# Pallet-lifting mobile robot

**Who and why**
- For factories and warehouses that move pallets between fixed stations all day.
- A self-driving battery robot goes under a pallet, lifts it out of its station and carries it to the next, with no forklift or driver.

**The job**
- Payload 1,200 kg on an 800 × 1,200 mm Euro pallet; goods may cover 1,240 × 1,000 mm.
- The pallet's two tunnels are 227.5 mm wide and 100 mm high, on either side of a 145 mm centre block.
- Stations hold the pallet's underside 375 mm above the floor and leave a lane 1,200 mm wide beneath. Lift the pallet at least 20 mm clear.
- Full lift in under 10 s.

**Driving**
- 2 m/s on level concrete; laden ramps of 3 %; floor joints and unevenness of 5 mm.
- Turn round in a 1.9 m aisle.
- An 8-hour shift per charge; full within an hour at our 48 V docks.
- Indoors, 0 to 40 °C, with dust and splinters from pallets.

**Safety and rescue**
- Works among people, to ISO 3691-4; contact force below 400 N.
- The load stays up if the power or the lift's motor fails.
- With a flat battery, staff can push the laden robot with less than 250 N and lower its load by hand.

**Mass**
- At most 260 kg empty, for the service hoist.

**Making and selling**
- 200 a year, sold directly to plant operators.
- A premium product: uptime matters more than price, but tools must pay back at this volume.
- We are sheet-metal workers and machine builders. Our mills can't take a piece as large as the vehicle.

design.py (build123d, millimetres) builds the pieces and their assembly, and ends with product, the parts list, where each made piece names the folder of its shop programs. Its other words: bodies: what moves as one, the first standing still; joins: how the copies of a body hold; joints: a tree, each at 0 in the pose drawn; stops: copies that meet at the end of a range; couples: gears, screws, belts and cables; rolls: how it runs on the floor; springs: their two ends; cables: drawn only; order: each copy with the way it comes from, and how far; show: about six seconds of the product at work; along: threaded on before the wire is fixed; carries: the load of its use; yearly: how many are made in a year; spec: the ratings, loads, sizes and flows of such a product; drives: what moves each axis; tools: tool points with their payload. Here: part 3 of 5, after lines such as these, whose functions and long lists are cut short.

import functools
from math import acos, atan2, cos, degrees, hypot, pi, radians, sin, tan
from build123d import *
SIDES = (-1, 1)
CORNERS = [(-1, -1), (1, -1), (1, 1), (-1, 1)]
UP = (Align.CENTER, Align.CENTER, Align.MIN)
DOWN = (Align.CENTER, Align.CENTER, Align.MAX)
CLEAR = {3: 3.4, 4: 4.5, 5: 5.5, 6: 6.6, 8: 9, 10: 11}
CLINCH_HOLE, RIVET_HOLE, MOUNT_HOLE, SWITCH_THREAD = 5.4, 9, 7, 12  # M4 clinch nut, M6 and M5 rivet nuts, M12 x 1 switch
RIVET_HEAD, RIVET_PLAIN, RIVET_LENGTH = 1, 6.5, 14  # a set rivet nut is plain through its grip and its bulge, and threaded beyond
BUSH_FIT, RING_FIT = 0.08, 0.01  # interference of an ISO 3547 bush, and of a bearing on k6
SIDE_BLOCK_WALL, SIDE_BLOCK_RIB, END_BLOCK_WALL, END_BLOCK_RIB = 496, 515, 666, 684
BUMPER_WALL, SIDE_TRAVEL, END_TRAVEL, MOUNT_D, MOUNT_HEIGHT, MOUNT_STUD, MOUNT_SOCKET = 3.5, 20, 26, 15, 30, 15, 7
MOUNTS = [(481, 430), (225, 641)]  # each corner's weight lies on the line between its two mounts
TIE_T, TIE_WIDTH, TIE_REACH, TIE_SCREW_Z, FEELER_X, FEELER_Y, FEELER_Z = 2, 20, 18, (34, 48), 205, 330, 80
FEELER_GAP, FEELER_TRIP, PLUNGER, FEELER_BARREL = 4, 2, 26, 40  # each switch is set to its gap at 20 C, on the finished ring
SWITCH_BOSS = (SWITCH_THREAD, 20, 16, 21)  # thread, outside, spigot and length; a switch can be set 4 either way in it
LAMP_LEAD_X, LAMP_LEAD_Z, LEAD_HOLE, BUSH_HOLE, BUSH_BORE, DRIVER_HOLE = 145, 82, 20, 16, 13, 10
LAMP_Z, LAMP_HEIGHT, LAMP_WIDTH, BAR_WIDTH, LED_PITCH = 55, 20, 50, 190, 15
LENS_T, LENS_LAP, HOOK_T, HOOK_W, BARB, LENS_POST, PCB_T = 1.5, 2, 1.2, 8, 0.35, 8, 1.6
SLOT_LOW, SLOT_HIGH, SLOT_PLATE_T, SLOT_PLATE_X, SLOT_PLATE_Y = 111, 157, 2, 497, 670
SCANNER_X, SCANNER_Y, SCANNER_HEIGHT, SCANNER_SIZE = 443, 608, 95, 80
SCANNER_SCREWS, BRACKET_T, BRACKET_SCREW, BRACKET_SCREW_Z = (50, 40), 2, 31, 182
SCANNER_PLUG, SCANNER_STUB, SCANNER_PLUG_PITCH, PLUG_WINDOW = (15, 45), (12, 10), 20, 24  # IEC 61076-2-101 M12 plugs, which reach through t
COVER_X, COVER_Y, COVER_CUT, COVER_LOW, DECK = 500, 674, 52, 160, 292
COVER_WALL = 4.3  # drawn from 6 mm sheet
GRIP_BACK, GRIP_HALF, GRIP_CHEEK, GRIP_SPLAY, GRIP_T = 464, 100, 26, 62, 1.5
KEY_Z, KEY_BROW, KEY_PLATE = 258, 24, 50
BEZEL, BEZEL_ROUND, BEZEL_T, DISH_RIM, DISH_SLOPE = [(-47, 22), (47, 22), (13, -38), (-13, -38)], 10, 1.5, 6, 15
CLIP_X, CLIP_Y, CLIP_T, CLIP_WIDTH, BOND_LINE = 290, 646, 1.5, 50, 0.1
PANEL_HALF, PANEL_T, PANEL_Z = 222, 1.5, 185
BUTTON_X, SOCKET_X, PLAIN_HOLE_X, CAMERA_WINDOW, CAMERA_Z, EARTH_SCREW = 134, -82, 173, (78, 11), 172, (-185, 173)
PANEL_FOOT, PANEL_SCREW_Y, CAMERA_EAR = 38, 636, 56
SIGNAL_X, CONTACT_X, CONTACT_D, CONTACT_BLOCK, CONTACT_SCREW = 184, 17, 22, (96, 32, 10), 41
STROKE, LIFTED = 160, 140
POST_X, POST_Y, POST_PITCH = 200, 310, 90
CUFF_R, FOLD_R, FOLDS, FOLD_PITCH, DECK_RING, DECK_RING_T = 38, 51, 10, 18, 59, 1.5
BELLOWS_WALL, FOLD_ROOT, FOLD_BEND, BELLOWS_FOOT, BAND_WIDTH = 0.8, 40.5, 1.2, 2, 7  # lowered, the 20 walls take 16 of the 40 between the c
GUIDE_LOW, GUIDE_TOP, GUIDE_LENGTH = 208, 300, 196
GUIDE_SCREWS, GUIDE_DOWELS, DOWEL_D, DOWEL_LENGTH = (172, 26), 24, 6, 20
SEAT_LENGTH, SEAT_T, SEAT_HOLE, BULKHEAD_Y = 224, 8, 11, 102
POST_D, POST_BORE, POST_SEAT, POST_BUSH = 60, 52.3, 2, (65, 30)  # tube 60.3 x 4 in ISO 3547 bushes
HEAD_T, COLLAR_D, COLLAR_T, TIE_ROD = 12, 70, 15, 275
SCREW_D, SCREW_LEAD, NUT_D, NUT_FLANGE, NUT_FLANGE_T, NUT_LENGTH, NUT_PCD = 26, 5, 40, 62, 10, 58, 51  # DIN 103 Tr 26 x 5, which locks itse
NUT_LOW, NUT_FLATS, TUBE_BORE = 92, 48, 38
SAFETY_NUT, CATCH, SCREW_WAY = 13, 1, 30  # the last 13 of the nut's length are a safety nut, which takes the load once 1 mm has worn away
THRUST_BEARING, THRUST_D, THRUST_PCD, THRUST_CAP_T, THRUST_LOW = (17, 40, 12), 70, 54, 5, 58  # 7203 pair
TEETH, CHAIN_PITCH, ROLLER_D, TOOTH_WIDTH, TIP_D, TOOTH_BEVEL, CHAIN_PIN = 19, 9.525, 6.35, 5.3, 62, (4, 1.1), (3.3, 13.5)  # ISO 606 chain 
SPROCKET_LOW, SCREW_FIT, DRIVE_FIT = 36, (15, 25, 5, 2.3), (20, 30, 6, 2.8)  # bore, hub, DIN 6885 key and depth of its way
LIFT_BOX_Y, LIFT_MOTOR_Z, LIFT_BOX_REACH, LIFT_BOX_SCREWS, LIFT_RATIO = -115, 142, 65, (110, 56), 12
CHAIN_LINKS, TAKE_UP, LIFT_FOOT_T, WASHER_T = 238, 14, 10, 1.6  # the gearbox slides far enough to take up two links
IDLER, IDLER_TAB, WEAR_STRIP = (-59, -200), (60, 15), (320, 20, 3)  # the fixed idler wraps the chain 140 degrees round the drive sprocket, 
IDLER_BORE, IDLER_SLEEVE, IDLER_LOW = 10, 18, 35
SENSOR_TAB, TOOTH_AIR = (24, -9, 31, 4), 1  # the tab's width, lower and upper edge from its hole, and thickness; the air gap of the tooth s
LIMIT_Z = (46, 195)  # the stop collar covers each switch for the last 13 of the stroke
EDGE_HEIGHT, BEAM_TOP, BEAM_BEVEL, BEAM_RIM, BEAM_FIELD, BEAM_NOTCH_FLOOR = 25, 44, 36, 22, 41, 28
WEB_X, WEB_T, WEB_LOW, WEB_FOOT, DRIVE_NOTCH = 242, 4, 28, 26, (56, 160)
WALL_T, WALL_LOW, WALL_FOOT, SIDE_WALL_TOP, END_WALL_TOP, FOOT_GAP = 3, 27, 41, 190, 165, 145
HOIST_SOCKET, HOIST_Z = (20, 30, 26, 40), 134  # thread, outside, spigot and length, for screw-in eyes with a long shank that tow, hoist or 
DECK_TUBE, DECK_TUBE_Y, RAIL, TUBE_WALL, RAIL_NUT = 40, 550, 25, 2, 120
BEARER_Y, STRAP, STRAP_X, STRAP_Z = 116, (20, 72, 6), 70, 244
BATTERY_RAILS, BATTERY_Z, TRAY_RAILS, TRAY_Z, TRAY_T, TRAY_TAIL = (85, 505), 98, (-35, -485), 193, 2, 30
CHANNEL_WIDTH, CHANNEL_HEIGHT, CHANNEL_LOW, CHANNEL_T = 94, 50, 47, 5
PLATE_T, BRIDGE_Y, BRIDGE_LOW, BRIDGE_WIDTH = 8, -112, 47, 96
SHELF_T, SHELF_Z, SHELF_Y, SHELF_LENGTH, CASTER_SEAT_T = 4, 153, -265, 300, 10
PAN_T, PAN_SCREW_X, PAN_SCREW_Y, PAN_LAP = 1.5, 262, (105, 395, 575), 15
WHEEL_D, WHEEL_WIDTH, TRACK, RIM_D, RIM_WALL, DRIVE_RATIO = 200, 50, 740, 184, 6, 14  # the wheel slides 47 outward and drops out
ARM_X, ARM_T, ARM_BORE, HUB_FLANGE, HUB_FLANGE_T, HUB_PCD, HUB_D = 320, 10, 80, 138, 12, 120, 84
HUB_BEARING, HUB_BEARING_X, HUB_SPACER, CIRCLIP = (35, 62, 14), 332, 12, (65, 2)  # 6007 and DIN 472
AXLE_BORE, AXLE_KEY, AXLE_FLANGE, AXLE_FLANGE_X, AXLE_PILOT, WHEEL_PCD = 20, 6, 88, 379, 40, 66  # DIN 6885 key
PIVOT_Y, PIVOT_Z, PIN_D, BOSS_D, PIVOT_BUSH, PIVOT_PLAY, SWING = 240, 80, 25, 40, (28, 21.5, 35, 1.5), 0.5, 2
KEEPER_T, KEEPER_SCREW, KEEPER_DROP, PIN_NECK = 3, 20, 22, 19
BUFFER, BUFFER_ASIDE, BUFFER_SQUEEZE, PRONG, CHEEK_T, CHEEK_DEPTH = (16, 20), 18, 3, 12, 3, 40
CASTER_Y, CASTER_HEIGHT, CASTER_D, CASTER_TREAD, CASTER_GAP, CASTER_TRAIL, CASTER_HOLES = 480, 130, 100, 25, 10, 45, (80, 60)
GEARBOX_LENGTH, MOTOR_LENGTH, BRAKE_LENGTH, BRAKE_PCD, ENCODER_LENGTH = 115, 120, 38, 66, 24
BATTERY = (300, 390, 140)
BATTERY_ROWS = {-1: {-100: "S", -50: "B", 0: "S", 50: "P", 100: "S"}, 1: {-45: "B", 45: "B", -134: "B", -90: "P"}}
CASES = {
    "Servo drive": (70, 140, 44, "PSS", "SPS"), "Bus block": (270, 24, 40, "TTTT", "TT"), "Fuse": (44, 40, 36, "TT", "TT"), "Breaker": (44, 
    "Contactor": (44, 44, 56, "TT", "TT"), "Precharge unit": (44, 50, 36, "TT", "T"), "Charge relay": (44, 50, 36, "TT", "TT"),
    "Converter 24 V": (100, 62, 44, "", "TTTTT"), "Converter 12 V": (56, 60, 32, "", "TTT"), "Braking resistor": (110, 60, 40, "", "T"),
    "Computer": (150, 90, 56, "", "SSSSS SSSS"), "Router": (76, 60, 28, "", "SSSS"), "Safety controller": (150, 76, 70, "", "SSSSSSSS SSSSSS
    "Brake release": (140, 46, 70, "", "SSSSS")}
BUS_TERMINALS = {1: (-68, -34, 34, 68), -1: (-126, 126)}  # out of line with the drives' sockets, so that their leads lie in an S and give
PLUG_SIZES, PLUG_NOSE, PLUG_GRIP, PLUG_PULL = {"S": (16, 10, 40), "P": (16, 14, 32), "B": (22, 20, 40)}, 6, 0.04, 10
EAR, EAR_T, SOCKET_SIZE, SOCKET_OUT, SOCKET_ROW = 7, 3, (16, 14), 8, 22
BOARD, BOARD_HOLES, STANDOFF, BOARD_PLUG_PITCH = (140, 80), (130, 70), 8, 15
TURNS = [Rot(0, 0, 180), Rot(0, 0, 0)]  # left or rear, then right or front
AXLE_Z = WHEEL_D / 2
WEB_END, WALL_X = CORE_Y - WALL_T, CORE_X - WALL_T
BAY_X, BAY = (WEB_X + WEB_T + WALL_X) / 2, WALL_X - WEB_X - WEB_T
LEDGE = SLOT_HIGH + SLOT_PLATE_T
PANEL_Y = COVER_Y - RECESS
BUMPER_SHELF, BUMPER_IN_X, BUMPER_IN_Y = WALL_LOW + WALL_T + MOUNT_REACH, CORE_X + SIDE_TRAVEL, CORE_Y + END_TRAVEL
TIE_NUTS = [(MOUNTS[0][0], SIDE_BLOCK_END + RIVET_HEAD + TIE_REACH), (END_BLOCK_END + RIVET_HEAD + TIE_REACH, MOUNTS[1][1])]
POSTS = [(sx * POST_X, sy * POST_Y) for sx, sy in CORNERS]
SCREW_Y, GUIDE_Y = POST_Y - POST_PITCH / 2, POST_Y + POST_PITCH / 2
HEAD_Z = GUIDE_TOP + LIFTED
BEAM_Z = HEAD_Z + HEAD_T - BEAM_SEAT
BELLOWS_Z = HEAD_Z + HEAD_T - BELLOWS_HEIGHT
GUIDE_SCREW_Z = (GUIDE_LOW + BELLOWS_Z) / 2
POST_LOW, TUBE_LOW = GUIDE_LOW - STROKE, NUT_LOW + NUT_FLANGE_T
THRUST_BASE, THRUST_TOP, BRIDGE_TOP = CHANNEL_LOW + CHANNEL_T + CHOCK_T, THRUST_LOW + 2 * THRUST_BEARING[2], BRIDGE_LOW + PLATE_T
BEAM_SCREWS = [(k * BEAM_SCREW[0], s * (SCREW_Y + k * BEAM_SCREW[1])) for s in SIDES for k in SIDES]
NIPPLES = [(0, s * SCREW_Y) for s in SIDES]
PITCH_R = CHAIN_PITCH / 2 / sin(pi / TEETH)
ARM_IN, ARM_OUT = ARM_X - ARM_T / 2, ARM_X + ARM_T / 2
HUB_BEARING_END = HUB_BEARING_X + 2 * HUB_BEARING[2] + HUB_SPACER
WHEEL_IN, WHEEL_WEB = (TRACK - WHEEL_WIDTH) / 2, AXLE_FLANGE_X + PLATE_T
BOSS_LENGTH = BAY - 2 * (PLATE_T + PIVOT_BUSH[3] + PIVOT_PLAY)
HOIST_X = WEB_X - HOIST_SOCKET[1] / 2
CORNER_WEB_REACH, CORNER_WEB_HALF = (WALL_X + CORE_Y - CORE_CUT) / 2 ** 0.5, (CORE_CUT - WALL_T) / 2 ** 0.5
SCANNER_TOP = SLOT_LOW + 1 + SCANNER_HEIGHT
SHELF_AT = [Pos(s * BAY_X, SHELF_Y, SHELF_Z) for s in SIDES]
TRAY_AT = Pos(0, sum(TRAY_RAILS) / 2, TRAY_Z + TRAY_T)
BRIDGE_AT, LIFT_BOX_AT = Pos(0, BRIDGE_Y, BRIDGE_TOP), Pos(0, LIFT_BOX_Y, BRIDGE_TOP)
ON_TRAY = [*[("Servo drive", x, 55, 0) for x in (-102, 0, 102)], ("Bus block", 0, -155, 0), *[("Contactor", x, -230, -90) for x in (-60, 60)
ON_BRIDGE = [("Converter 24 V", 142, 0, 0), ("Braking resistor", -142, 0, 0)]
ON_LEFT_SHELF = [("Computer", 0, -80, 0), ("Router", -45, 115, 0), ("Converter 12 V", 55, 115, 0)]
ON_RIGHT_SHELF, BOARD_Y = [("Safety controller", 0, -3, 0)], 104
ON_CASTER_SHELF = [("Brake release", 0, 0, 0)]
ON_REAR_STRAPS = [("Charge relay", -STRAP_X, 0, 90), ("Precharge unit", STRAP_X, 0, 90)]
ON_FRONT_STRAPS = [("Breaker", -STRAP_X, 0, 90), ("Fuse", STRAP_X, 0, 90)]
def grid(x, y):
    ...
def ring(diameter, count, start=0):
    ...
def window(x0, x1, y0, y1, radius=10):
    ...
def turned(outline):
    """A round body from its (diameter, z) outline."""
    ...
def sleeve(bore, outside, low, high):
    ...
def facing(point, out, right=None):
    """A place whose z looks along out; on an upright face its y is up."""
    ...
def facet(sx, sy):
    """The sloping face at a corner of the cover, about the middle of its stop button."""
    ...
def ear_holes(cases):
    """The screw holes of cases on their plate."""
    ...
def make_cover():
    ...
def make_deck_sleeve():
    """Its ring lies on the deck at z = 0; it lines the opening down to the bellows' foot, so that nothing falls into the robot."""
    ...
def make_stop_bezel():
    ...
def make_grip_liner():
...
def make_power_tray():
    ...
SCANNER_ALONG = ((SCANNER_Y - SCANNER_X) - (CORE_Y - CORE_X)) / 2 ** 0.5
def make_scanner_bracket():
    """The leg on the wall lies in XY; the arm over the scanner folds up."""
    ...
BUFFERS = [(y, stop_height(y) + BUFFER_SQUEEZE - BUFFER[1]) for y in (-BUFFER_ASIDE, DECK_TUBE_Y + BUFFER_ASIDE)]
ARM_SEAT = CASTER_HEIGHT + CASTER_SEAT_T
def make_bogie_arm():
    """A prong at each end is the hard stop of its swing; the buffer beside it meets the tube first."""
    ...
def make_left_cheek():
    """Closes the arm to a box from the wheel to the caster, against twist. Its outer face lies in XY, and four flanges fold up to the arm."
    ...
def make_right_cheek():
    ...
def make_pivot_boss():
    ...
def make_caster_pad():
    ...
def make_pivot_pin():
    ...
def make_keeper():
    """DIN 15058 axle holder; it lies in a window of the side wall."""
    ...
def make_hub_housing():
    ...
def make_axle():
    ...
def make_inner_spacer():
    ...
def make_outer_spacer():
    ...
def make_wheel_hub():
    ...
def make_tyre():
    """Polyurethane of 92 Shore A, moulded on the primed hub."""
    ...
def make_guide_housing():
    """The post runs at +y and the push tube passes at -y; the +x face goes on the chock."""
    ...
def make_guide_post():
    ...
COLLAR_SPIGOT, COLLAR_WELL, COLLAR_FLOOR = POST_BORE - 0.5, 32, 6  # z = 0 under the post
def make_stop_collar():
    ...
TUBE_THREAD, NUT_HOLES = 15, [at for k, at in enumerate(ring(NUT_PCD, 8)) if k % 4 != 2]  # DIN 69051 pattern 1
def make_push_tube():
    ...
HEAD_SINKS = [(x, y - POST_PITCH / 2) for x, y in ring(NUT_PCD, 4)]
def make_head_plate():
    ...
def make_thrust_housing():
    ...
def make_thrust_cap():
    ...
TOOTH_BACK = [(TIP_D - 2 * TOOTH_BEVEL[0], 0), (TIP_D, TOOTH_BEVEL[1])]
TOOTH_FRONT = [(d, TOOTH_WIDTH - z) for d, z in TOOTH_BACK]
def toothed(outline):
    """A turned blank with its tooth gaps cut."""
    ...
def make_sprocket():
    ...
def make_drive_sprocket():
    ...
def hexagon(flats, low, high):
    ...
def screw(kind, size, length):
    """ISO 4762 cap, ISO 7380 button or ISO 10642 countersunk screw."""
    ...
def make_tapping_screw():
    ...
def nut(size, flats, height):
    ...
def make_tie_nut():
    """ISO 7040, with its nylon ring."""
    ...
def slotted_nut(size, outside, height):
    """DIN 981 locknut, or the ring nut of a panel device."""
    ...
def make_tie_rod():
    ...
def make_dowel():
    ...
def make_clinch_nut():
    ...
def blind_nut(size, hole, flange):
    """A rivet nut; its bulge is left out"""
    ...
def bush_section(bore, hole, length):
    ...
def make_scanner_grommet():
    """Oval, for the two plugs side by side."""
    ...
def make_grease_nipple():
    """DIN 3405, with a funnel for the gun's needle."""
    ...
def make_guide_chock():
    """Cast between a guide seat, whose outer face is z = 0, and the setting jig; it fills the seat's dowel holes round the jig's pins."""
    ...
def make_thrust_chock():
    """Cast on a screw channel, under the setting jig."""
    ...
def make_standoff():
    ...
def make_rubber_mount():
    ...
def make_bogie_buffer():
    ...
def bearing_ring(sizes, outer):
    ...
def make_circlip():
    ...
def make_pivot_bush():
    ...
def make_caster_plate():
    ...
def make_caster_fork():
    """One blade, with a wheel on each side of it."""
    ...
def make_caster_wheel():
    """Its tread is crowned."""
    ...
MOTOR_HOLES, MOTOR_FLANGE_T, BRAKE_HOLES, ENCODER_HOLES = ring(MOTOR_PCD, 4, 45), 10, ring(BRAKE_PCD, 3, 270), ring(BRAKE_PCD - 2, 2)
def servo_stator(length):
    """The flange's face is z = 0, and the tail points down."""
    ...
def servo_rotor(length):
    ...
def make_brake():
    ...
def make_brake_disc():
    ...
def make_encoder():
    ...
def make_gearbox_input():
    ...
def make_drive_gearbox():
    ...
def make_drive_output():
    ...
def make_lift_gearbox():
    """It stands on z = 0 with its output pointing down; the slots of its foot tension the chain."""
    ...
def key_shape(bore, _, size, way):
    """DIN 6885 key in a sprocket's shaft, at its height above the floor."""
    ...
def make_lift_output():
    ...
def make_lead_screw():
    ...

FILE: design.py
def make_lead_nut():
    with BuildPart() as body:
        add(turned([(SCREW_D + 0.1, 0), (NUT_FLANGE, 0), (NUT_FLANGE, NUT_FLANGE_T), (NUT_D - 0.03, NUT_FLANGE_T), (NUT_D - 0.03, NUT_LENGTH), (SCREW_D + 0.1, NUT_LENGTH)]))
        Box(2 * NUT_FLANGE, NUT_FLATS, NUT_LENGTH, align=UP, mode=Mode.INTERSECT)
        with BuildSketch(Plane.XY.offset(NUT_LENGTH - SAFETY_NUT - CATCH)):  # the gap under the safety nut, with the two pins that keep it from turning
            Circle(NUT_D / 2)
            with Locations(*ring(33, 2)):
                Circle(1.5, mode=Mode.SUBTRACT)
        extrude(amount=CATCH, mode=Mode.SUBTRACT)
        with Locations(*NUT_HOLES):
            Hole(CLEAR[6] / 2)
    return body.part


# The chain's wheels in the order that it passes them, with the side on which it passes
CHAIN_WHEELS = [(-POST_X, -SCREW_Y, 1), (*IDLER, 1), (0, LIFT_BOX_Y, -1), (POST_X, -SCREW_Y, 1), (POST_X, SCREW_Y, 1), (-POST_X, SCREW_Y, 1)]


@functools.cache
def chain_line(out=0):
    """The chain's pitch line, or a line beside it."""
    runs = []
    for (x0, y0, s0), (x1, y1, s1) in zip(CHAIN_WHEELS, CHAIN_WHEELS[1:] + CHAIN_WHEELS[:1]):
        side = atan2(y1 - y0, x1 - x0) - acos((s0 - s1) * PITCH_R / hypot(x1 - x0, y1 - y0))
        right = Vector(cos(side), sin(side))
        runs.append((Vector(x0, y0) + right * (s0 * PITCH_R + out), Vector(x1, y1) + right * (s1 * PITCH_R + out)))
    return Wire([edge for (a, b), (c, _) in zip(runs, runs[1:] + runs[:1]) for edge in (Edge.make_line(a, b), Edge.make_tangent_arc(b, b - a, c))])


@functools.cache
def chain_rollers():
    return [chain_line() @ (k / CHAIN_LINKS) for k in range(CHAIN_LINKS)]


def sprocket_turn(x, y):
    """The angle at which a sprocket's seats take the chain's rollers."""
    seated = sorted(chain_rollers(), key=lambda p: round((p - Vector(x, y)).length, 2))[:3][1]
    return degrees(atan2(seated.Y - y, seated.X - x))


def make_chain():
    with BuildPart() as chain:
        for z in (-2.8, TOOTH_WIDTH + 0.2):
            extrude(Pos(0, 0, z) * Face(chain_line(4.1), [chain_line(-4.1)]), amount=2.6, dir=(0, 0, 1))
        pins, proud = Face(chain_line(CHAIN_PIN[0] / 2), [chain_line(-CHAIN_PIN[0] / 2)]), (CHAIN_PIN[1] - TOOTH_WIDTH) / 2
        for z, way in ((-proud, 1), (TOOTH_WIDTH + proud, -1)):
            extrude(Pos(0, 0, z) * pins, amount=2, dir=(0, 0, way))  # the room that the pins' heads sweep
        with BuildSketch(Plane.XY.offset(-0.2)):
            with Locations(*chain_rollers()):
                Circle(ROLLER_D / 2)
        extrude(amount=TOOTH_WIDTH + 0.4)
    return chain.part


IDLER_RACE = [(IDLER_SLEEVE, 1), (IDLER_SLEEVE + 6, 1), (IDLER_SLEEVE + 6, TOOTH_WIDTH - 1), (IDLER_SLEEVE, TOOTH_WIDTH - 1)]


def make_idler_sprocket():
    """With the outer ring of its bearing."""
    race = [(d + 0.2, z + (0.1 if z > TOOTH_WIDTH / 2 else -0.1)) for d, z in IDLER_RACE]
    return toothed([(IDLER_SLEEVE + 0.2, TOOTH_WIDTH + 1), (36, TOOTH_WIDTH + 1), (36, TOOTH_WIDTH), *TOOTH_FRONT, *TOOTH_BACK[::-1], (IDLER_SLEEVE + 0.2, 0), *race])


def make_idler_inner_ring():
    """It is drawn out to a sleeve that reaches the bridge."""
    low, high = IDLER_LOW - SPROCKET_LOW, BRIDGE_LOW - SPROCKET_LOW
    return turned([(IDLER_BORE + 0.1, low), (IDLER_SLEEVE, low), *IDLER_RACE, (IDLER_SLEEVE, high), (IDLER_BORE + 0.1, high)])


def make_wear_strip():
    with BuildPart() as strip:
        Box(*WEAR_STRIP, align=UP)
        chamfer(strip.edges().filter_by(Axis.Y).group_by(Axis.Z)[-1], 2)
    return strip.part


def make_lug():
    """Right-angle tube lug: its eye lies on z = 0, and its barrel rises beside it."""
    with BuildPart() as lug:
        with BuildSketch():
            with Locations((0, LUG_RISE / 2)):
                SlotCenterToCenter(LUG_RISE, 16, rotation=90)
            Circle(4.2, mode=Mode.SUBTRACT)
        extrude(amount=LUG_T)
        with Locations((0, LUG_RISE)):
            Cylinder(4.5, LUG_BARREL, align=UP)
    return lug.part


def make_band_clamp():
    with BuildPart() as band:
        with BuildSketch():
            SlotCenterToCenter(POST_PITCH, 2 * (CUFF_R + BELLOWS_WALL + 0.6), rotation=90)
            SlotCenterToCenter(POST_PITCH, 2 * (CUFF_R + BELLOWS_WALL - 0.1), rotation=90, mode=Mode.SUBTRACT)
        extrude(amount=BAND_WIDTH)
    return band.part


def socket_places(name):
    """The kind and the mouth of each of a case's sockets: those along its front, then those along its back, from the lowest row up."""
    width, length, height, front, back = CASES[name]
    places = []
    for s, rows in ((1, front), (-1, back)):
        for level, row in enumerate(rows.split()):
            pitch = min(width / len(row), 40) // 2 * 2
            along = BUS_TERMINALS[s] if name == "Bus block" else [(k - (len(row) - 1) / 2) * pitch for k in range(len(row))]
            places += [(kind, facing((x, s * (length / 2 + SOCKET_OUT), min(height - 10, 20) + level * SOCKET_ROW), (0, s, 0))) for kind, x in zip(row, along)]
    return places


def plug_nose(kind, grip=0):
    width, height, _ = PLUG_SIZES[kind]
    with BuildPart() as nose:
        with BuildSketch():
            Rectangle(width - 4, height - 4 + grip)
            chamfer(vertices().sort_by_distance((width, height))[0], 2)  # key
        extrude(amount=-PLUG_NOSE)
    return nose.part


def socket_block(kind):
    """A socket or a screw terminal, behind its mouth at z = 0."""
    with BuildPart() as block:
        Box(*(PLUG_SIZES[kind][:2] if kind == "B" else SOCKET_SIZE), SOCKET_OUT, align=DOWN)
        if kind in PLUG_SIZES:
            add(plug_nose(kind), mode=Mode.SUBTRACT)
    return block.part


def cable_plug(kind):
    """From the socket's mouth to the end of its boot."""
    with BuildPart() as body:
        Box(*PLUG_SIZES[kind], align=UP)
        chamfer(body.edges().filter_by(Axis.Y).group_by(Axis.Z)[-1], 3)
        add(plug_nose(kind, PLUG_GRIP))
    return body.part


def make_scanner_plug():
    """From the end of the scanner's socket, over which its coupling nut is screwed."""
    (d, length), (size, stub) = SCANNER_PLUG, SCANNER_STUB
    face = 2 - stub
    return turned([(0, 0), (size, 0), (size, face), (d, face), (d, face + length - 10), (d - 6, face + length), (0, face + length)])


def case(name, fins=False):
    width, length, height = CASES[name][:3]
    with BuildPart() as body:
        Box(width, length, height, align=UP)
        chamfer(body.edges().filter_by(Axis.Y).group_by(Axis.Z)[-1], 2)
        Box(width + 4 * EAR, min(length, 30), EAR_T, align=UP)
        with Locations(*[(s * (width / 2 + EAR), 0) for s in SIDES]):
            Hole(CLEAR[4] / 2)
        add([mouth * socket_block(kind) for kind, mouth in socket_places(name)])
        if fins:
            with Locations((0, 0, height)):
                with GridLocations(10, 1, int(width / 10) - 1, 1):
                    Box(5, length, 8, align=DOWN, mode=Mode.SUBTRACT)
    return body.part


def make_breaker():
    height = CASES["Breaker"][2]
    with BuildPart() as breaker:
        add(case("Breaker"))
        with Locations((0, 0, height)):
            Cylinder(15, 3, align=UP)
            Box(6, 28, 12, align=UP)  # handle
        with Locations(facing((0, 8, height + 7), (1, 0, 0))):
            Cylinder(2.5, 6, mode=Mode.SUBTRACT)  # eye for a padlock
    return breaker.part


def make_router():
    with BuildPart() as router:
        add(case("Router"))
        with Locations(*[(s * 28, 18, 20) for s in SIDES]):
            Cone(5, 3.5, 95, align=UP)  # aerials, under the plastic deck
    return router.part


BATTERY_SCREWS = grid(2 * RAIL_NUT, BATTERY_RAILS[1] - BATTERY_RAILS[0])
BATTERY_SOCKETS = [(kind, facing((x, s * (BATTERY[1] / 2 + SOCKET_OUT), PANEL_Z + LUG_RISE - BATTERY_Z), (0, s, 0))) for s, row in BATTERY_ROWS.items() for x, kind in row.items()]

SCANNER_SOCKETS = [facing((SCANNER_ALONG + s * SCANNER_PLUG_PITCH / 2, -SCANNER_SIZE / 2 - SCANNER_STUB[1], BRACKET_SCREW_Z - SCANNER_TOP), (0, -1, 0)) for s in SIDES]
CAMERA_SOCKET = facing((30, -8, 12), (0, -1, 0))


def make_battery():
    with BuildPart() as battery:
        Box(*BATTERY, align=UP)
        fillet(battery.edges().filter_by(Axis.Z), 8)
        Box(BATTERY[0] - 20, BATTERY_RAILS[1] - BATTERY_RAILS[0] + RAIL, EAR_T, align=UP)
        with Locations(*BATTERY_SCREWS):
            Hole(CLEAR[6] / 2)
        add([mouth * socket_block(kind) for kind, mouth in BATTERY_SOCKETS])
        with Locations(*[(0, s * 140, BATTERY[2]) for s in SIDES]):
            Box(120, 14, 22, align=UP)  # lifting handles
            Box(96, 14, 16, align=UP, mode=Mode.SUBTRACT)
    return battery.part


def make_scanner():
    """It hangs from its base at z = 0 and looks along +y."""
    half = SCANNER_SIZE / 2
    with BuildPart() as scanner:
        with BuildSketch():
            Circle(half)
            Rectangle(SCANNER_SIZE, half, align=(Align.CENTER, Align.MAX))
        extrude(amount=-46)
        add(turned([(0, -46), (36, -46), (36, -58), (46, -60), (66, -84), (66, -88), (70, -89), (70, -93), (66, -SCANNER_HEIGHT), (0, -SCANNER_HEIGHT)]))
        with Locations(*grid(*SCANNER_SCREWS)):
            Hole(2, 8)
        with Locations(*SCANNER_SOCKETS):
            Cylinder(SCANNER_STUB[0] / 2, SCANNER_STUB[1], align=DOWN)
    return scanner.part


def make_camera():
    """It stands on z = 0 between its two screws and looks along +y."""
    front = PANEL_Y - PANEL_SCREW_Y - 2 * PANEL_T - 0.5
    with BuildPart() as camera:
        extrude(window(-45, 45, -8, front, 3), amount=21)
        Box(2 * CAMERA_EAR + 12, 12, EAR_T, align=UP)
        with Locations(*[(s * CAMERA_EAR, 0) for s in SIDES]):
            Hole(CLEAR[4] / 2)
        with Locations(*[facing((x, front, CAMERA_Z - LEDGE - PANEL_T), (0, 1, 0)) for x in (-28, -6, 12, 28)]):
            Hole(4, 1)
        add(CAMERA_SOCKET * plug_nose("S"), mode=Mode.SUBTRACT)
    return camera.part


DEVICE_TAIL, STOP_TRAVEL = 28, 4


def panel_device(front):
    """A 22 mm device: its threaded body behind z = 0, and the outline of its front."""
    return turned([(0, -DEVICE_TAIL), (21, -DEVICE_TAIL), (22, 0.5 - DEVICE_TAIL), (22, 0), *front])


def make_stop_base():
    return panel_device([(30, 0), (30, 4), (26, 6), (12.1, 6), (12.1, 0), (15.1, 0), (15.1, -2 - STOP_TRAVEL), (0, -2 - STOP_TRAVEL)])


def make_stop_button():
    with BuildPart() as button:
        add(turned([(0, -2), (15, -2), (15, 0), (12, 0), (12, 6 + STOP_TRAVEL), (26, 6 + STOP_TRAVEL), (26, 13), (30, 15), (30, 27), (27, 29), (0, 29.5)]))
        with Locations((0, 0, 17)):
            with PolarLocations(16, 10):
                Cylinder(2, 14, align=UP, mode=Mode.SUBTRACT)
    return button.part


def make_key_switch():
    with BuildPart() as switch:
        add(panel_device([(KEY_PLATE, 0), (KEY_PLATE, 1), (25, 1), (23, 5), (16, 5), (16, 4), (0, 4)]))
        with Locations((0, 0, 4)):
            Box(7, 2, 18, align=DOWN, mode=Mode.SUBTRACT)
    return switch.part


def key_blank():
    """The bow's hole is the origin, and the blade points to -y."""
    with BuildSketch() as blank:
        with Locations((0, -6)):
            Circle(11.5)
        Polygon((-5, -14), (-5, -23), (-3.5, -23), (-3.5, -42), (0, -45), (3.5, -42), (3.5, -23), (5, -23), (5, -14), align=None)
        Circle(2, mode=Mode.SUBTRACT)
    return blank.sketch


def make_keys():
    """The key in the switch, with the spare on its ring."""
    bow, loop = 31, 8
    with BuildPart() as keys:
        extrude(Plane((0, 0, bow), x_dir=(-1, 0, 0), z_dir=(0, 1, 0)) * key_blank(), amount=1, both=True)
        with Locations(Plane((0, -loop + 1, bow + 5.3), x_dir=(0, 0, 1), z_dir=(1, 0, 0))):
            Torus(loop, 0.8)
        extrude(Pos(0, -2 * loop - 0.6, bow + 5.3) * key_blank(), amount=1, both=True)
    return keys.part


def make_push_button():
    return panel_device([(25, 0), (25, 1), (22, 2.5), (17, 2.5), (17, 1.5), (15, 1.5), (15, 2.5), (0, 2.8)])


def make_charging_socket():
    with BuildPart() as socket:
        add(panel_device([(25, 0), (25, 12), (28, 12), (28, 23), (24, 25), (8, 25), (8, 28), (0, 28)]))
        add(hexagon(29, 0, 5))
        with Locations((0, 0, 13)):
            with PolarLocations(14.6, 14):
                Cylinder(1.3, 12, align=UP, mode=Mode.SUBTRACT)
        with BuildSketch(Plane.YZ):  # the cap's tether
            with BuildLine():
                FilletPolyline((-11, 7), (-25, 10), (-23, 28), (0, 26.5), radius=7)
            trace(line_width=1.2)
        extrude(amount=2, both=True)
    return socket.part


def make_signal_device():
    return panel_device([(28, 0), (28, 8), (24, 11), (0, 12)])


SENSOR_TAIL, SENSOR_NOSE, FEELER_TAIL = 26, 9.5, PLUNGER + FEELER_BARREL


def make_proximity_switch():
    """Threaded M12 x 1 all along: it is set in a tapped wall that begins at z = 0, and locked by a nut."""
    return turned([(0, -SENSOR_TAIL), (SWITCH_THREAD, -SENSOR_TAIL), (SWITCH_THREAD, SENSOR_NOSE), (0, SENSOR_NOSE)])


def make_bumper_switch():
    """From the tip of its plunger. The barrel is threaded M12 x 1 all along: it is set in its boss, and locked by a nut."""
    return turned([(0, -FEELER_TAIL), (SWITCH_THREAD, -FEELER_TAIL), (SWITCH_THREAD, -PLUNGER), (6, -PLUNGER), (6, -1), (4, 0), (0, 0)])


# Where the pieces stand

OVER = Rot(180, 0, 0)


def spread(places, points, z=0, turn=Rot()):
    """The same pattern of points on each of these places."""
    return [place * Pos(x, y, z) * turn for place in places for x, y in points]


def on_axle(*stations):
    return [facing((s * station, 0, AXLE_Z), (s, 0, 0)) for s in SIDES for station in stations]


def on_pivot(station, way=1):
    return [facing((s * station, PIVOT_Y, PIVOT_Z), (s * way, 0, 0)) for s in SIDES]


def stood(plate, cases):
    return [(name, plate * Pos(x, y) * Rot(0, 0, turn)) for name, x, y, turn in cases]


def cases_named(name):
    return [place for kind, place in CASES_AT if kind == name]


WEBS = [turn * Location(Plane.YZ.offset(WEB_X)) for turn in TURNS]
SIDE_WALLS = [turn * Location(Plane.YZ.offset(WALL_X)) for turn in TURNS]
END_WALLS = [turn * facing((0, WEB_END, 0), (0, 1, 0)) for turn in TURNS]
CORNER_WALLS = [turn * facing((WALL_X - CORNER_WEB_HALF / 2 ** 0.5, WEB_END - CORNER_WEB_HALF / 2 ** 0.5, 0), (1, 1, 0)) for turn in TURNS]
RAILS = [Pos(0, y, z - RIVET_HEAD) for row, z in ((BATTERY_RAILS, BATTERY_Z), (TRAY_RAILS, TRAY_Z)) for y in row]
CASTERS = [Pos(sx * BAY_X, sy * CASTER_Y) for sx, sy in CORNERS]
CASTER_WHEELS = [place * facing((s * (CASTER_GAP + CASTER_TREAD) / 2, -CASTER_TRAIL, CASTER_D / 2), (1, 0, 0)) for place in CASTERS for s in SIDES]
CHEEKS = [facing((s * (ARM_OUT + CHEEK_DEPTH), 0, 0), (-s, 0, 0)) for s in SIDES]
BOSS_ENDS = [facing((s * BAY_X + end * BOSS_LENGTH / 2, PIVOT_Y, PIVOT_Z), (end, 0, 0)) for s in SIDES for end in SIDES]
HUB_STATIONS = (HUB_BEARING_X, HUB_BEARING_END - HUB_BEARING[2])
MOTORS = [*on_axle(ARM_IN - GEARBOX_LENGTH), facing((0, LIFT_BOX_Y - LIFT_BOX_REACH, LIFT_MOTOR_Z), (0, 1, 0)) * Rot(0, 0, 90)]
BRAKES = [motor * Pos(0, 0, -MOTOR_LENGTH) for motor in MOTORS]
ENCODERS = [brake * Pos(0, 0, -BRAKE_LENGTH) for brake in BRAKES]
GUIDES = [Pos(x, y, GUIDE_LOW) * TURNS[x > 0] for x, y in POSTS]
GUIDE_FACES = [facing((sx * (WEB_X + SEAT_T), sy * POST_Y, GUIDE_SCREW_Z), (sx, 0, 0)) for sx, sy in CORNERS]
BULKHEADS = [facing((sx * (WEB_X + SEAT_T + WALL_X) / 2, sy * POST_Y + s * BULKHEAD_Y - WALL_T / 2, GUIDE_SCREW_Z), (0, 1, 0)) for sx, sy in CORNERS for s in SIDES]
STRAP_FACES = [facing((0, s * (DECK_TUBE_Y + DECK_TUBE / 2 + STRAP[2]), STRAP_Z), (0, s, 0)) for s in SIDES]
IDLER_AT = Pos(*IDLER, SPROCKET_LOW) * Rot(0, 0, sprocket_turn(*IDLER))
WEAR_STRIPS = [Pos(0, SCREW_Y + PITCH_R, WEB_LOW), *[turn * Pos(POST_X + PITCH_R, 0, WEB_LOW) * Rot(0, 0, 90) for turn in TURNS]]
HEADS = [Pos(x, y, HEAD_Z) * TURNS[y > 0] for x, y in POSTS]
POST_AXES = [Pos(sx * POST_X, sy * GUIDE_Y) for sx, sy in CORNERS]
SCREW_AXES = [Pos(sx * POST_X, sy * SCREW_Y) for sx, sy in CORNERS]
SPINDLES = [axis * Rot(0, 0, sprocket_turn(axis.position.X, axis.position.Y)) for axis in (*SCREW_AXES, Pos(0, LIFT_BOX_Y))]
BEAMS = [turn * Pos(POST_X, 0, BEAM_Z) for turn in TURNS]
LIMIT_SWITCHES = [facing((WEB_X + WEB_T, GUIDE_Y, z), (-1, 0, 0)) for z in LIMIT_Z]
SENSOR_TAB_AT, TOOTH_SENSOR_AT = [SCREW_AXES[0] * facing((0, y, SPROCKET_LOW + TOOTH_WIDTH / 2), (0, -1, 0)) for y in (CHANNEL_WIDTH / 2 + SENSOR_TAB[3], TIP_D / 2 + TOOTH_AIR + SENSOR_NOSE)]
SENSORS = [*LIMIT_SWITCHES, TOOTH_SENSOR_AT]
SWITCH_BOSSES = [*spread(SIDE_WALLS, [(s * FEELER_Y, FEELER_Z) for s in SIDES]), *spread(END_WALLS, [(s * FEELER_X, FEELER_Z) for s in SIDES])]
FEELERS = [boss * Pos(0, 0, WALL_T + travel - FEELER_GAP) for boss, travel in zip(SWITCH_BOSSES, 4 * [SIDE_TRAVEL] + 4 * [END_TRAVEL])]
SWITCH_NUTS = [*LIMIT_SWITCHES, SENSOR_TAB_AT] + [boss * Pos(0, 0, WALL_T - SWITCH_BOSS[3]) for boss in SWITCH_BOSSES]
MOUNT_FEET = [Pos(sx * x, sy * y, WALL_LOW) for sx, sy in CORNERS for x, y in MOUNTS]
TIES = [turn * end * Pos(0, 0, RIVET_HEAD) for ends in (SIDE_BLOCK_ENDS, END_BLOCK_ENDS) for turn in TURNS for end in ends]
TIE_LEGS = spread(TIES, [(0, z) for z in TIE_SCREW_Z])
TIE_TOPS = [Pos(sx * x, sy * y, BUMPER_SHELF - RIVET_HEAD) for sx, sy in CORNERS for x, y in TIE_NUTS]
LAMPS = [lamp_place(*corner) for corner in CORNERS]
BARS = [turn * facing((0, END_BLOCK_RIB, LAMP_Z), (0, 1, 0)) for turn in TURNS]
BOARD_DEPTH = -LENS_POST - PCB_T
SCANNERS = [turn * Pos(SCANNER_X, SCANNER_Y, SCANNER_TOP) * Rot(0, 0, -45) for turn in TURNS]
PANELS = [turn * facing((0, PANEL_Y, 0), (0, -1, 0)) for turn in TURNS]
PANEL_FEET = spread(TURNS, [(k * CAMERA_EAR, PANEL_SCREW_Y) for k in (-3, -1, 1, 3)], LEDGE)
CAMERAS = [turn * Pos(x, PANEL_SCREW_Y, LEDGE + PANEL_T) for turn, row in zip(TURNS, ((0,), (-2 * CAMERA_EAR, 2 * CAMERA_EAR))) for x in row]
PANEL_DEVICES = [facing((x, s * PANEL_Y, PANEL_Z), (0, s, 0)) for s, row in ((-1, (-BUTTON_X, BUTTON_X, SOCKET_X)), (1, (-SIGNAL_X, SIGNAL_X))) for x in row]
CONTACT_FACE = facing((0, PANEL_Y - PANEL_T, PANEL_Z), (0, 1, 0))
CONTACTS = spread([CONTACT_FACE], [(s * CONTACT_X, 0) for s in SIDES])
STUDS = [place * Pos(0, 0, -CONTACT_BLOCK[2]) * Rot(0, 180, 0) for place in CONTACTS]
LUGS = [place * Pos(0, 0, WASHER_T + NUT_M8_T) for place in STUDS]
EARTH_AT = facing((EARTH_SCREW[0], -PANEL_Y, EARTH_SCREW[1]), (0, -1, 0))
STOPS = [Location(facet(*corner)) for corner in CORNERS]
DISHES = [place * Pos(0, 0, -BEZEL_T) for place in STOPS]
CLIPS = spread(TURNS, [(s * CLIP_X, CLIP_Y) for s in SIDES], LEDGE)
BATTERY_AT = Pos(0, sum(BATTERY_RAILS) / 2, BATTERY_Z)
CASE_PLATES = [(TRAY_AT, ON_TRAY), (BRIDGE_AT, ON_BRIDGE), (SHELF_AT[0], ON_LEFT_SHELF), (SHELF_AT[1], ON_RIGHT_SHELF), (CASTERS[1] * Pos(0, 0, ARM_SEAT), ON_CASTER_SHELF),
               (STRAP_FACES[0], ON_REAR_STRAPS), (STRAP_FACES[1], ON_FRONT_STRAPS)]
CASES_AT = [item for plate, cases in CASE_PLATES for item in stood(plate, cases)]
SOCKETS = {name: [[(kind, place * mouth) for kind, mouth in socket_places(name)] for place in cases_named(name)] for name in CASES}
SOCKETS |= {"Battery": [[(kind, BATTERY_AT * mouth) for kind, mouth in BATTERY_SOCKETS]], "Camera": [[("S", place * CAMERA_SOCKET)] for place in CAMERAS]}
PLUGS = {size: [(mouth, name, k) for name, units in SOCKETS.items() for k, unit in enumerate(units) for kind, mouth in unit if kind == size] for size in PLUG_SIZES}
SCANNER_PLUGS = [place * mouth for place in SCANNERS for mouth in SCANNER_SOCKETS]
BOARD_AT = SHELF_AT[1] * Pos(0, BOARD_Y, STANDOFF)
RING_NUT, AXLE_NUT, SPINDLE_NUT, DRIVE_NUT = (22, 30, 5), (HUB_BEARING[0], 52, 8), (SCREW_FIT[0], 25, 5), (DRIVE_FIT[0], 32, 6)

if __name__ == "__main__":
    inner_web, side_wall, end_wall, corner_wall = make_inner_web(), make_side_wall(), make_end_wall(), make_corner_wall()
    lower_slot_plate, upper_slot_plate, deck_tube, rail = make_lower_slot_plate(), make_upper_slot_plate(), make_deck_tube(), make_rail()
    screw_channel, caster_shelf, pivot_pad, bridge = make_screw_channel(), make_caster_shelf(), make_pivot_pad(), make_bridge()
    left_shelf, right_shelf, belly_pan, power_tray = make_left_shelf(), make_right_shelf(), make_belly_pan(), make_power_tray()
    guide_seat, bulkhead, mudguard, case_strap, deck_bearer = make_guide_seat(), make_bulkhead(), make_mudguard(), make_case_strap(), make_deck_bearer()
    left_cheek, right_cheek, drive_sprocket, deck_sleeve, bumper_tie = make_left_cheek(), make_right_cheek(), make_drive_sprocket(), make_deck_sleeve(), make_bumper_tie()
    switch_boss, hoist_socket, crank_guide, grip_liner, sensor_tab = make_switch_boss(), make_hoist_socket(), make_crank_guide(), make_grip_liner(), make_sensor_tab()
    bogie_arm, pivot_boss, caster_pad, pivot_pin, keeper = make_bogie_arm(), make_pivot_boss(), make_caster_pad(), make_pivot_pin(), make_keeper()
    hub_housing, axle, inner_spacer, outer_spacer = make_hub_housing(), make_axle(), make_inner_spacer(), make_outer_spacer()
    wheel_hub, tyre = make_wheel_hub(), make_tyre()
    guide_housing, guide_post, stop_collar, push_tube = make_guide_housing(), make_guide_post(), make_stop_collar(), make_push_tube()
    head_plate, thrust_housing, thrust_cap, sprocket = make_head_plate(), make_thrust_housing(), make_thrust_cap(), make_sprocket()
    beam, beam_edge, bellows, middle_pad, cross_pad = make_beam(), make_beam_edge(), make_bellows(), make_middle_pad(), make_cross_pad()
    beam_pad_right, beam_pad_left, deck_pad_right, deck_pad_left = make_beam_pad_right(), make_beam_pad_left(), make_deck_pad_right(), make_deck_pad_left()
    cover, cover_clip, stop_bezel, rear_panel, front_panel = make_cover(), make_cover_clip(), make_stop_bezel(), make_rear_panel(), make_front_panel()
    contact_block, charging_contact, scanner_bracket = make_contact_block(), make_charging_contact(), make_scanner_bracket()
    bumper_corner_right, bumper_corner_left = make_bumper_corner_right(), make_bumper_corner_left()
    bumper_side_block, bumper_end_block, corner_lens, bar_lens = make_bumper_side_block(), make_bumper_end_block(), make_corner_lens(), make_bar_lens()
    lamp_board, bar_board, interface_board = make_lamp_board(), make_bar_board(), make_interface_board()

    pivot_bush, bogie_buffer, circlip = make_pivot_bush(), make_bogie_buffer(), make_circlip()
    hub_inner_ring, hub_outer_ring = bearing_ring(HUB_BEARING, False), bearing_ring(HUB_BEARING, True)
    thrust_inner_ring, thrust_outer_ring = bearing_ring(THRUST_BEARING, False), bearing_ring(THRUST_BEARING, True)
    caster_plate, caster_fork, caster_wheel = make_caster_plate(), make_caster_fork(), make_caster_wheel()
    motor_stator, motor_rotor = servo_stator(MOTOR_LENGTH), servo_rotor(MOTOR_LENGTH)
    brake, brake_disc, encoder, gearbox_input = make_brake(), make_brake_disc(), make_encoder(), make_gearbox_input()
    drive_gearbox, drive_output, lift_gearbox, lift_output = make_drive_gearbox(), make_drive_output(), make_lift_gearbox(), make_lift_output()
    lead_screw, lead_nut, chain, tie_rod, dowel = make_lead_screw(), make_lead_nut(), make_chain(), make_tie_rod(), make_dowel()
    key, drive_key, wear_strip, grease_nipple = key_shape(*SCREW_FIT), key_shape(*DRIVE_FIT), make_wear_strip(), make_grease_nipple()
    idler_sprocket, idler_inner_ring, guide_chock, thrust_chock = make_idler_sprocket(), make_idler_inner_ring(), make_guide_chock(), make_thrust_chock()
    post_bush, band_clamp, rubber_mount = sleeve(POST_D, POST_BUSH[0] + BUSH_FIT, 0, POST_BUSH[1]), make_band_clamp(), make_rubber_mount()
    battery, router, scanner, camera = make_battery(), make_router(), make_scanner(), make_camera()
    servo_drive, bus_block, fuse, breaker, contactor = case("Servo drive", True), case("Bus block"), case("Fuse"), make_breaker(), case("Contactor")
    converter_24, converter_12, braking_resistor = case("Converter 24 V", True), case("Converter 12 V", True), case("Braking resistor", True)
    computer, safety_controller, precharge_unit, charge_relay = case("Computer", True), case("Safety controller"), case("Precharge unit"), case("Charge relay")
    brake_release, signal_plug, power_plug, battery_plug, scanner_plug = case("Brake release"), cable_plug("S"), cable_plug("P"), cable_plug("B"), make_scanner_plug()
    stop_base, stop_button, key_switch, keys = make_stop_base(), make_stop_button(), make_key_switch(), make_keys()
    push_button, charging_socket, signal_device = make_push_button(), make_charging_socket(), make_signal_device()
    proximity_switch, bumper_switch = make_proximity_switch(), make_bumper_switch()
    lamp_bush, scanner_bush = turned(bush_section(BUSH_BORE, BUSH_HOLE, WALL_T)), make_scanner_grommet()
    rivet_nut, mount_nut = blind_nut(6, RIVET_HOLE, 13), blind_nut(5, MOUNT_HOLE, 10)
    clinch_nut, standoff, tapping_screw = make_clinch_nut(), make_standoff(), make_tapping_screw()
    ring_nut, axle_nut, spindle_nut, drive_nut = slotted_nut(*RING_NUT), slotted_nut(*AXLE_NUT), slotted_nut(*SPINDLE_NUT), slotted_nut(*DRIVE_NUT)
    lug, spring_washer, nut_m6 = make_lug(), sleeve(8.4, 16, 0, SPRING_WASHER_T), nut(6, 10, 5.2)
    nut_m8, tie_nut, switch_nut, washer_m8 = nut(8, 13, NUT_M8_T), make_tie_nut(), nut(SWITCH_THREAD, 18, 6), sleeve(8.4, 16, 0, WASHER_T)
    cap_m3x8, cap_m4x8, cap_m4x45, cap_m5x20 = screw("cap", 3, 8), screw("cap", 4, 8), screw("cap", 4, 45), screw("cap", 5, 20)
    cap_m6x20, cap_m8x16, cap_m8x20, cap_m8x30 = screw("cap", 6, 20), screw("cap", 8, 16), screw("cap", 8, 20), screw("cap", 8, 30)
    cap_m8x35, cap_m10x16, button_m3x6, button_m4x6 = screw("cap", 8, 35), screw("cap", 10, 16), screw("button", 3, 6), screw("button", 4, 6)
    cap_m4x6, button_m4x10, button_m6x10, button_m6x16 = screw("cap", 4, 6), screw("button", 4, 10), screw("button", 6, 10), screw("button", 6, 16)
    button_m5x8, button_m6x20, button_m10x20 = screw("button", 5, 8), screw("button", 6, 20), screw("button", 10, 20)
    sunk_m5x40, sunk_m6x25, sunk_m6x30 = screw("sunk", 5, 40), screw("sunk", 6, 25), screw("sunk", 6, 30)

    assembly = Compound(children=[
        *[place * inner_web for place in WEBS],  # Inner web
        *[place * side_wall for place in SIDE_WALLS],  # Side wall
        *[place * end_wall for place in END_WALLS],  # End wall
        *[place * corner_wall for place in CORNER_WALLS],  # Corner wall
        *[turn * Pos(0, 0, SLOT_LOW - SLOT_PLATE_T) * lower_slot_plate for turn in TURNS],  # Lower slot plate
        *[turn * Pos(0, 0, SLOT_HIGH) * upper_slot_plate for turn in TURNS],  # Upper slot plate
        *[Pos(0, k * DECK_TUBE_Y, DECK - COVER_WALL) * deck_tube for k in (-1, 0, 1)],  # Deck tube
        *[place * rail for place in RAILS],  # Rail
        *[Pos(0, s * SCREW_Y, CHANNEL_LOW) * screw_channel for s in SIDES],  # Screw channel
        SENSOR_TAB_AT * sensor_tab,  # Sensor tab-1
        Pos(0, BRIDGE_Y, BRIDGE_LOW) * bridge,  # Bridge-1
        *[place * Pos(0, 0, CASTER_HEIGHT + rise) * Rot(0, turn, 0) * caster_shelf for place, rise, turn in zip(CASTERS, (CASTER_SEAT_T, 0), (180, 0))],  # Caster shelf
        SHELF_AT[0] * Pos(0, 0, -SHELF_T) * left_shelf,  # Left shelf-1
        SHELF_AT[1] * Pos(0, 0, -SHELF_T) * right_shelf,  # Right shelf-1
        *[place * pivot_pad for place in on_pivot(WEB_X + WEB_T) + on_pivot(WALL_X, -1)],  # Pivot pad
        *[place * OVER * guide_seat for place in GUIDE_FACES],  # Guide seat
        *[place * bulkhead for place in BULKHEADS],  # Bulkhead
        *[facing((s * BAY_X, SHELF_Y + SHELF_LENGTH / 2, 0), (0, 1, 0)) * mudguard for s in SIDES],  # Mudguard
        *[place * case_strap for place in spread(STRAP_FACES, [(s * STRAP_X, 0) for s in SIDES], -STRAP[2])],  # Case strap
        *[place * switch_boss for place in SWITCH_BOSSES],  # Switch boss
        *[place * hoist_socket for place in spread(END_WALLS, [(s * HOIST_X, HOIST_Z) for s in SIDES])],  # Hoist socket
        END_WALLS[0] * Pos(0, LIFT_MOTOR_Z) * OVER * crank_guide,  # Crank guide-1
        *[facing((s * GRIP_BACK, 0, 0), (s, 0, 0)) * grip_liner for s in SIDES],  # Grip liner
        *[place * guide_chock for place in GUIDE_FACES],  # Guide chock

        *[place * Pos(0, 0, THRUST_BASE) * thrust_chock for place in SCREW_AXES],  # Thrust chock
        *[place * rivet_nut for place in spread(RAILS, [(s * RAIL_NUT, 0) for s in SIDES])],  # Rail nut
        Pos(0, 0, WEB_LOW - PAN_T) * belly_pan,  # Belly pan-1
        *[place * wear_strip for place in WEAR_STRIPS],  # Wear strip
        *[Pos(x, y, WEB_LOW - PAN_T) * OVER * button_m4x6 for x, y in PAN_SCREWS],  # Pan screw

        *[Location(Plane.YZ.offset(s * ARM_X - ARM_T / 2)) * bogie_arm for s in SIDES],  # Bogie arm
        CHEEKS[0] * left_cheek,  # Left cheek-1
        CHEEKS[1] * right_cheek,  # Right cheek-1
        *[place * pivot_boss for place in on_pivot(BAY_X - BOSS_LENGTH / 2)],  # Pivot boss
        *[Pos(s * BAY_X, CASTER_Y, CASTER_HEIGHT) * caster_pad for s in SIDES],  # Caster pad
        *[place * pivot_bush for place in BOSS_ENDS],  # Pivot bush
        *[Pos(s * ARM_X, y, z) * bogie_buffer for s in SIDES for y, z in BUFFERS],  # Bogie buffer
        *[place * pivot_pin for place in on_pivot(WALL_X, -1)],  # Pivot pin
        *[place * keeper for place in on_pivot(WALL_X)],  # Keeper
        *[place * button_m6x10 for place in spread(on_pivot(WALL_X), KEEPER_SCREWS, KEEPER_T)],  # Keeper screw
        *[place * hub_housing for place in on_axle(ARM_OUT)],  # Hub housing
        *[place * hub_outer_ring for place in on_axle(*HUB_STATIONS)],  # Hub bearing outer ring
        *[place * hub_inner_ring for place in on_axle(*HUB_STATIONS)],  # Hub bearing inner ring
        *[place * inner_spacer for place in on_axle(HUB_BEARING_X + HUB_BEARING[2])],  # Inner spacer
        *[place * outer_spacer for place in on_axle(HUB_BEARING_X + HUB_BEARING[2])],  # Outer spacer
        *[place * circlip for place in on_axle(HUB_BEARING_END)],  # Circlip
        *[place * axle for place in on_axle(AXLE_FLANGE_X)],  # Axle
        *[place * axle_nut for place in on_axle(HUB_BEARING_X - AXLE_NUT[2])],  # Axle nut
        *[place * wheel_hub for place in on_axle(WHEEL_IN)],  # Wheel hub
        *[place * tyre for place in on_axle(WHEEL_IN)],  # Tyre
        *[place * cap_m8x16 for place in spread(on_axle(WHEEL_IN + WHEEL_WIDTH), ring(WHEEL_PCD, 6, 30))],  # Wheel screw
        *[place * drive_gearbox for place in MOTORS[:2]],  # Drive gearbox
        *[place * gearbox_input for place in MOTORS[:2]],  # Drive gearbox input
        *[place * drive_output for place in MOTORS[:2]],  # Drive gearbox output
        *[place * cap_m8x35 for place in spread(on_axle(ARM_IN - 12), ring(HUB_PCD, 4, 45), 0, OVER)],  # Hub screw
        *[place * motor_stator for place in MOTORS[:2]],  # Drive motor stator
        *[place * motor_rotor for place in MOTORS[:2]],  # Drive motor rotor
        *[place * cap_m5x20 for place in spread(MOTORS, MOTOR_HOLES, -MOTOR_FLANGE_T, OVER)],  # Motor screw
        *[place * brake for place in BRAKES],  # Brake
        *[place * brake_disc for place in BRAKES],  # Brake disc
        *[place * cap_m4x45 for place in spread(ENCODERS, BRAKE_HOLES, 0, OVER)],  # Brake screw
        *[place * encoder for place in ENCODERS],  # Encoder
        *[place * cap_m3x8 for place in spread(ENCODERS, ENCODER_HOLES, -EAR_T, OVER)],  # Encoder screw
        *[place * caster_plate for place in CASTERS],  # Caster plate
        *[place * caster_fork for place in CASTERS],  # Caster fork
        *[place * caster_wheel for place in CASTER_WHEELS],  # Caster wheel
        *[place * cap_m10x16 for place in spread(CASTERS, grid(*CASTER_HOLES), CASTER_HEIGHT - 5, OVER)],  # Caster screw

        LIFT_BOX_AT * lift_gearbox,  # Lift gearbox-1
        MOTORS[2] * gearbox_input,  # Lift gearbox input-1
        SPINDLES[4] * lift_output,  # Lift gearbox output-1
        *[place * washer_m8 for place in spread([BRIDGE_AT], grid(*LIFT_BOX_SCREWS), LIFT_FOOT_T)],  # Lift gearbox washer
        *[place * cap_m8x20 for place in spread([BRIDGE_AT], grid(*LIFT_BOX_SCREWS), LIFT_FOOT_T + WASHER_T)],  # Lift gearbox screw
        MOTORS[2] * motor_stator,  # Lift motor stator-1
        MOTORS[2] * motor_rotor,  # Lift motor rotor-1
        *[place * lead_screw for place in SPINDLES[:4]],  # Lead screw
        *[place * Pos(0, 0, NUT_LOW + LIFTED) * lead_nut for place in SCREW_AXES],  # Lead nut
        *[place * Pos(0, 0, THRUST_BASE) * thrust_housing for place in SCREW_AXES],  # Thrust housing
        *[place * Pos(0, 0, THRUST_LOW + k * THRUST_BEARING[2]) * thrust_outer_ring for place in SCREW_AXES for k in (0, 1)],  # Thrust bearing outer ring
        *[place * Pos(0, 0, THRUST_LOW + k * THRUST_BEARING[2]) * thrust_inner_ring for place in SCREW_AXES for k in (0, 1)],  # Thrust bearing inner ring
        *[place * Pos(0, 0, THRUST_TOP) * thrust_cap for place in SCREW_AXES],  # Thrust cap
        *[place * sunk_m5x40 for place in spread(SCREW_AXES, ring(THRUST_PCD, 4, 45), THRUST_TOP + THRUST_CAP_T)],  # Thrust screw
        *[place * Pos(0, 0, SPROCKET_LOW) * sprocket for place in SPINDLES[:4]],  # Sprocket
        *[place * key for place in SPINDLES[:4]],  # Sprocket key
        *[place * Pos(0, 0, SPROCKET_LOW - SPINDLE_NUT[2]) * spindle_nut for place in SPINDLES[:4]],  # Sprocket nut
        SPINDLES[4] * Pos(0, 0, SPROCKET_LOW) * drive_sprocket,  # Drive sprocket-1
        SPINDLES[4] * drive_key,  # Drive sprocket key-1
        SPINDLES[4] * Pos(0, 0, SPROCKET_LOW - DRIVE_NUT[2]) * drive_nut,  # Drive sprocket nut-1
        Pos(0, 0, SPROCKET_LOW) * chain,  # Chain-1
        IDLER_AT * idler_sprocket,  # Idler sprocket-1
        IDLER_AT * idler_inner_ring,  # Idler inner ring-1
        Pos(*IDLER, IDLER_LOW) * OVER * button_m10x20,  # Idler screw-1
        *[place * Pos(0, 0, TUBE_LOW + LIFTED) * push_tube for place in SCREW_AXES],  # Push tube
        *[place * button_m6x20 for place in spread(SCREW_AXES, NUT_HOLES, NUT_LOW + LIFTED, OVER)],  # Lead nut screw
        *[place * guide_housing for place in GUIDES],  # Guide housing
        *[place * Pos(0, 0, z) * post_bush for place in POST_AXES for z in (GUIDE_LOW + 1, GUIDE_TOP - 1 - POST_BUSH[1])],  # Post bush
        *[place * washer_m8 for place in spread(GUIDE_FACES, grid(*GUIDE_SCREWS))],  # Guide washer
        *[place * cap_m8x30 for place in spread(GUIDE_FACES, grid(*GUIDE_SCREWS), WASHER_T)],  # Guide screw
        *[place * dowel for place in spread(GUIDE_FACES, GUIDE_PINS, -DOWEL_LENGTH)],  # Guide dowel
        *[place * Pos(0, 0, POST_LOW + LIFTED) * guide_post for place in POST_AXES],  # Guide post
        *[place * Pos(0, 0, POST_LOW + LIFTED) * stop_collar for place in POST_AXES],  # Stop collar
        *[place * Pos(0, 0, HEAD_Z + HEAD_T) * tie_rod for place in POST_AXES],  # Tie rod
        *[place * Pos(0, 0, POST_LOW + LIFTED + COLLAR_FLOOR) * OVER * tie_nut for place in POST_AXES],  # Tie nut
        *[place * head_plate for place in HEADS],  # Head plate
        *[place * sunk_m6x25 for place in spread(HEADS, HEAD_SINKS, HEAD_T)],  # Head screw
        *[Pos(x, y, BELLOWS_Z) * bellows for x, y in POSTS],  # Bellows
        *[Pos(x, y, z) * band_clamp for x, y in POSTS for z in (BELLOWS_Z + BELLOWS_FOOT, HEAD_Z + HEAD_T - BAND_WIDTH)],  # Band clamp
        *[place * proximity_switch for place in LIMIT_SWITCHES],  # Proximity switch
        TOOTH_SENSOR_AT * proximity_switch,  # Tooth sensor-1
        *[place * OVER * switch_nut for place in SWITCH_NUTS],  # Switch nut
        *[place * beam for place in BEAMS],  # Beam
        *[place * beam_edge for place in BEAMS],  # Beam edge
        *[place * sunk_m6x30 for place in spread(BEAMS, BEAM_SCREWS, BEAM_FIELD)],  # Beam screw
        *[place * grease_nipple for place in spread(BEAMS, NIPPLES, BEAM_FIELD)],  # Grease nipple
        *[place * Pos(0, 0, BEAM_TOP) * beam_pad_right for place in BEAMS],  # Beam pad right
        *[place * Pos(0, 0, BEAM_TOP) * beam_pad_left for place in BEAMS],  # Beam pad left
        *[place * Pos(0, 0, BEAM_TOP) * middle_pad for place in BEAMS],  # Middle pad

        BATTERY_AT * battery,  # Battery-1
        *[place * cap_m6x20 for place in spread([BATTERY_AT], BATTERY_SCREWS, EAR_T)],  # Battery screw
        TRAY_AT * Pos(0, 0, -TRAY_T) * power_tray,  # Power tray-1
        *[place * cap_m6x20 for place in spread([TRAY_AT], TRAY_SCREWS)],  # Tray screw
        *[place * clinch_nut for place in spread([TRAY_AT], ear_holes(ON_TRAY), -TRAY_T, OVER)],  # Tray nut
        *[place * servo_drive for place in cases_named("Servo drive")],  # Servo drive
        *[place * bus_block for place in cases_named("Bus block")],  # Bus block
        *[place * fuse for place in cases_named("Fuse")],  # Fuse
        *[place * breaker for place in cases_named("Breaker")],  # Breaker
        *[place * contactor for place in cases_named("Contactor")],  # Contactor
        *[place * precharge_unit for place in cases_named("Precharge unit")],  # Precharge unit
        *[place * charge_relay for place in cases_named("Charge relay")],  # Charge relay
        *[place * converter_24 for place in cases_named("Converter 24 V")],  # Converter 24 V
        *[place * braking_resistor for place in cases_named("Braking resistor")],  # Braking resistor
        *[place * computer for place in cases_named("Computer")],  # Computer
        *[place * router for place in cases_named("Router")],  # Router
        *[place * converter_12 for place in cases_named("Converter 12 V")],  # Converter 12 V
        *[place * safety_controller for place in cases_named("Safety controller")],  # Safety controller
        *[place * brake_release for place in cases_named("Brake release")],  # Brake release
        *[place * cap_m4x8 for plate, cases in CASE_PLATES for place in spread([plate], ear_holes(cases), EAR_T)],  # Case screw
        *[place * standoff for place in spread([SHELF_AT[1]], BOARD_POSTS)],  # Standoff
        BOARD_AT * interface_board,  # Interface board-1
        *[place * button_m3x6 for place in spread([BOARD_AT], grid(*BOARD_HOLES), PCB_T)],  # Board screw
        *[place * Pos(0, 0, WEB_T) * scanner_bracket for place in CORNER_WALLS],  # Scanner bracket
        *[place * cap_m4x6 for place in spread(CORNER_WALLS, [(s * BRACKET_SCREW, BRACKET_SCREW_Z) for s in SIDES], WEB_T + BRACKET_T)],  # Bracket screw
        *[place * Pos(0, BRACKET_SCREW_Z) * scanner_bush for place in CORNER_WALLS],  # Scanner grommet
        *[place * scanner for place in SCANNERS],  # Scanner
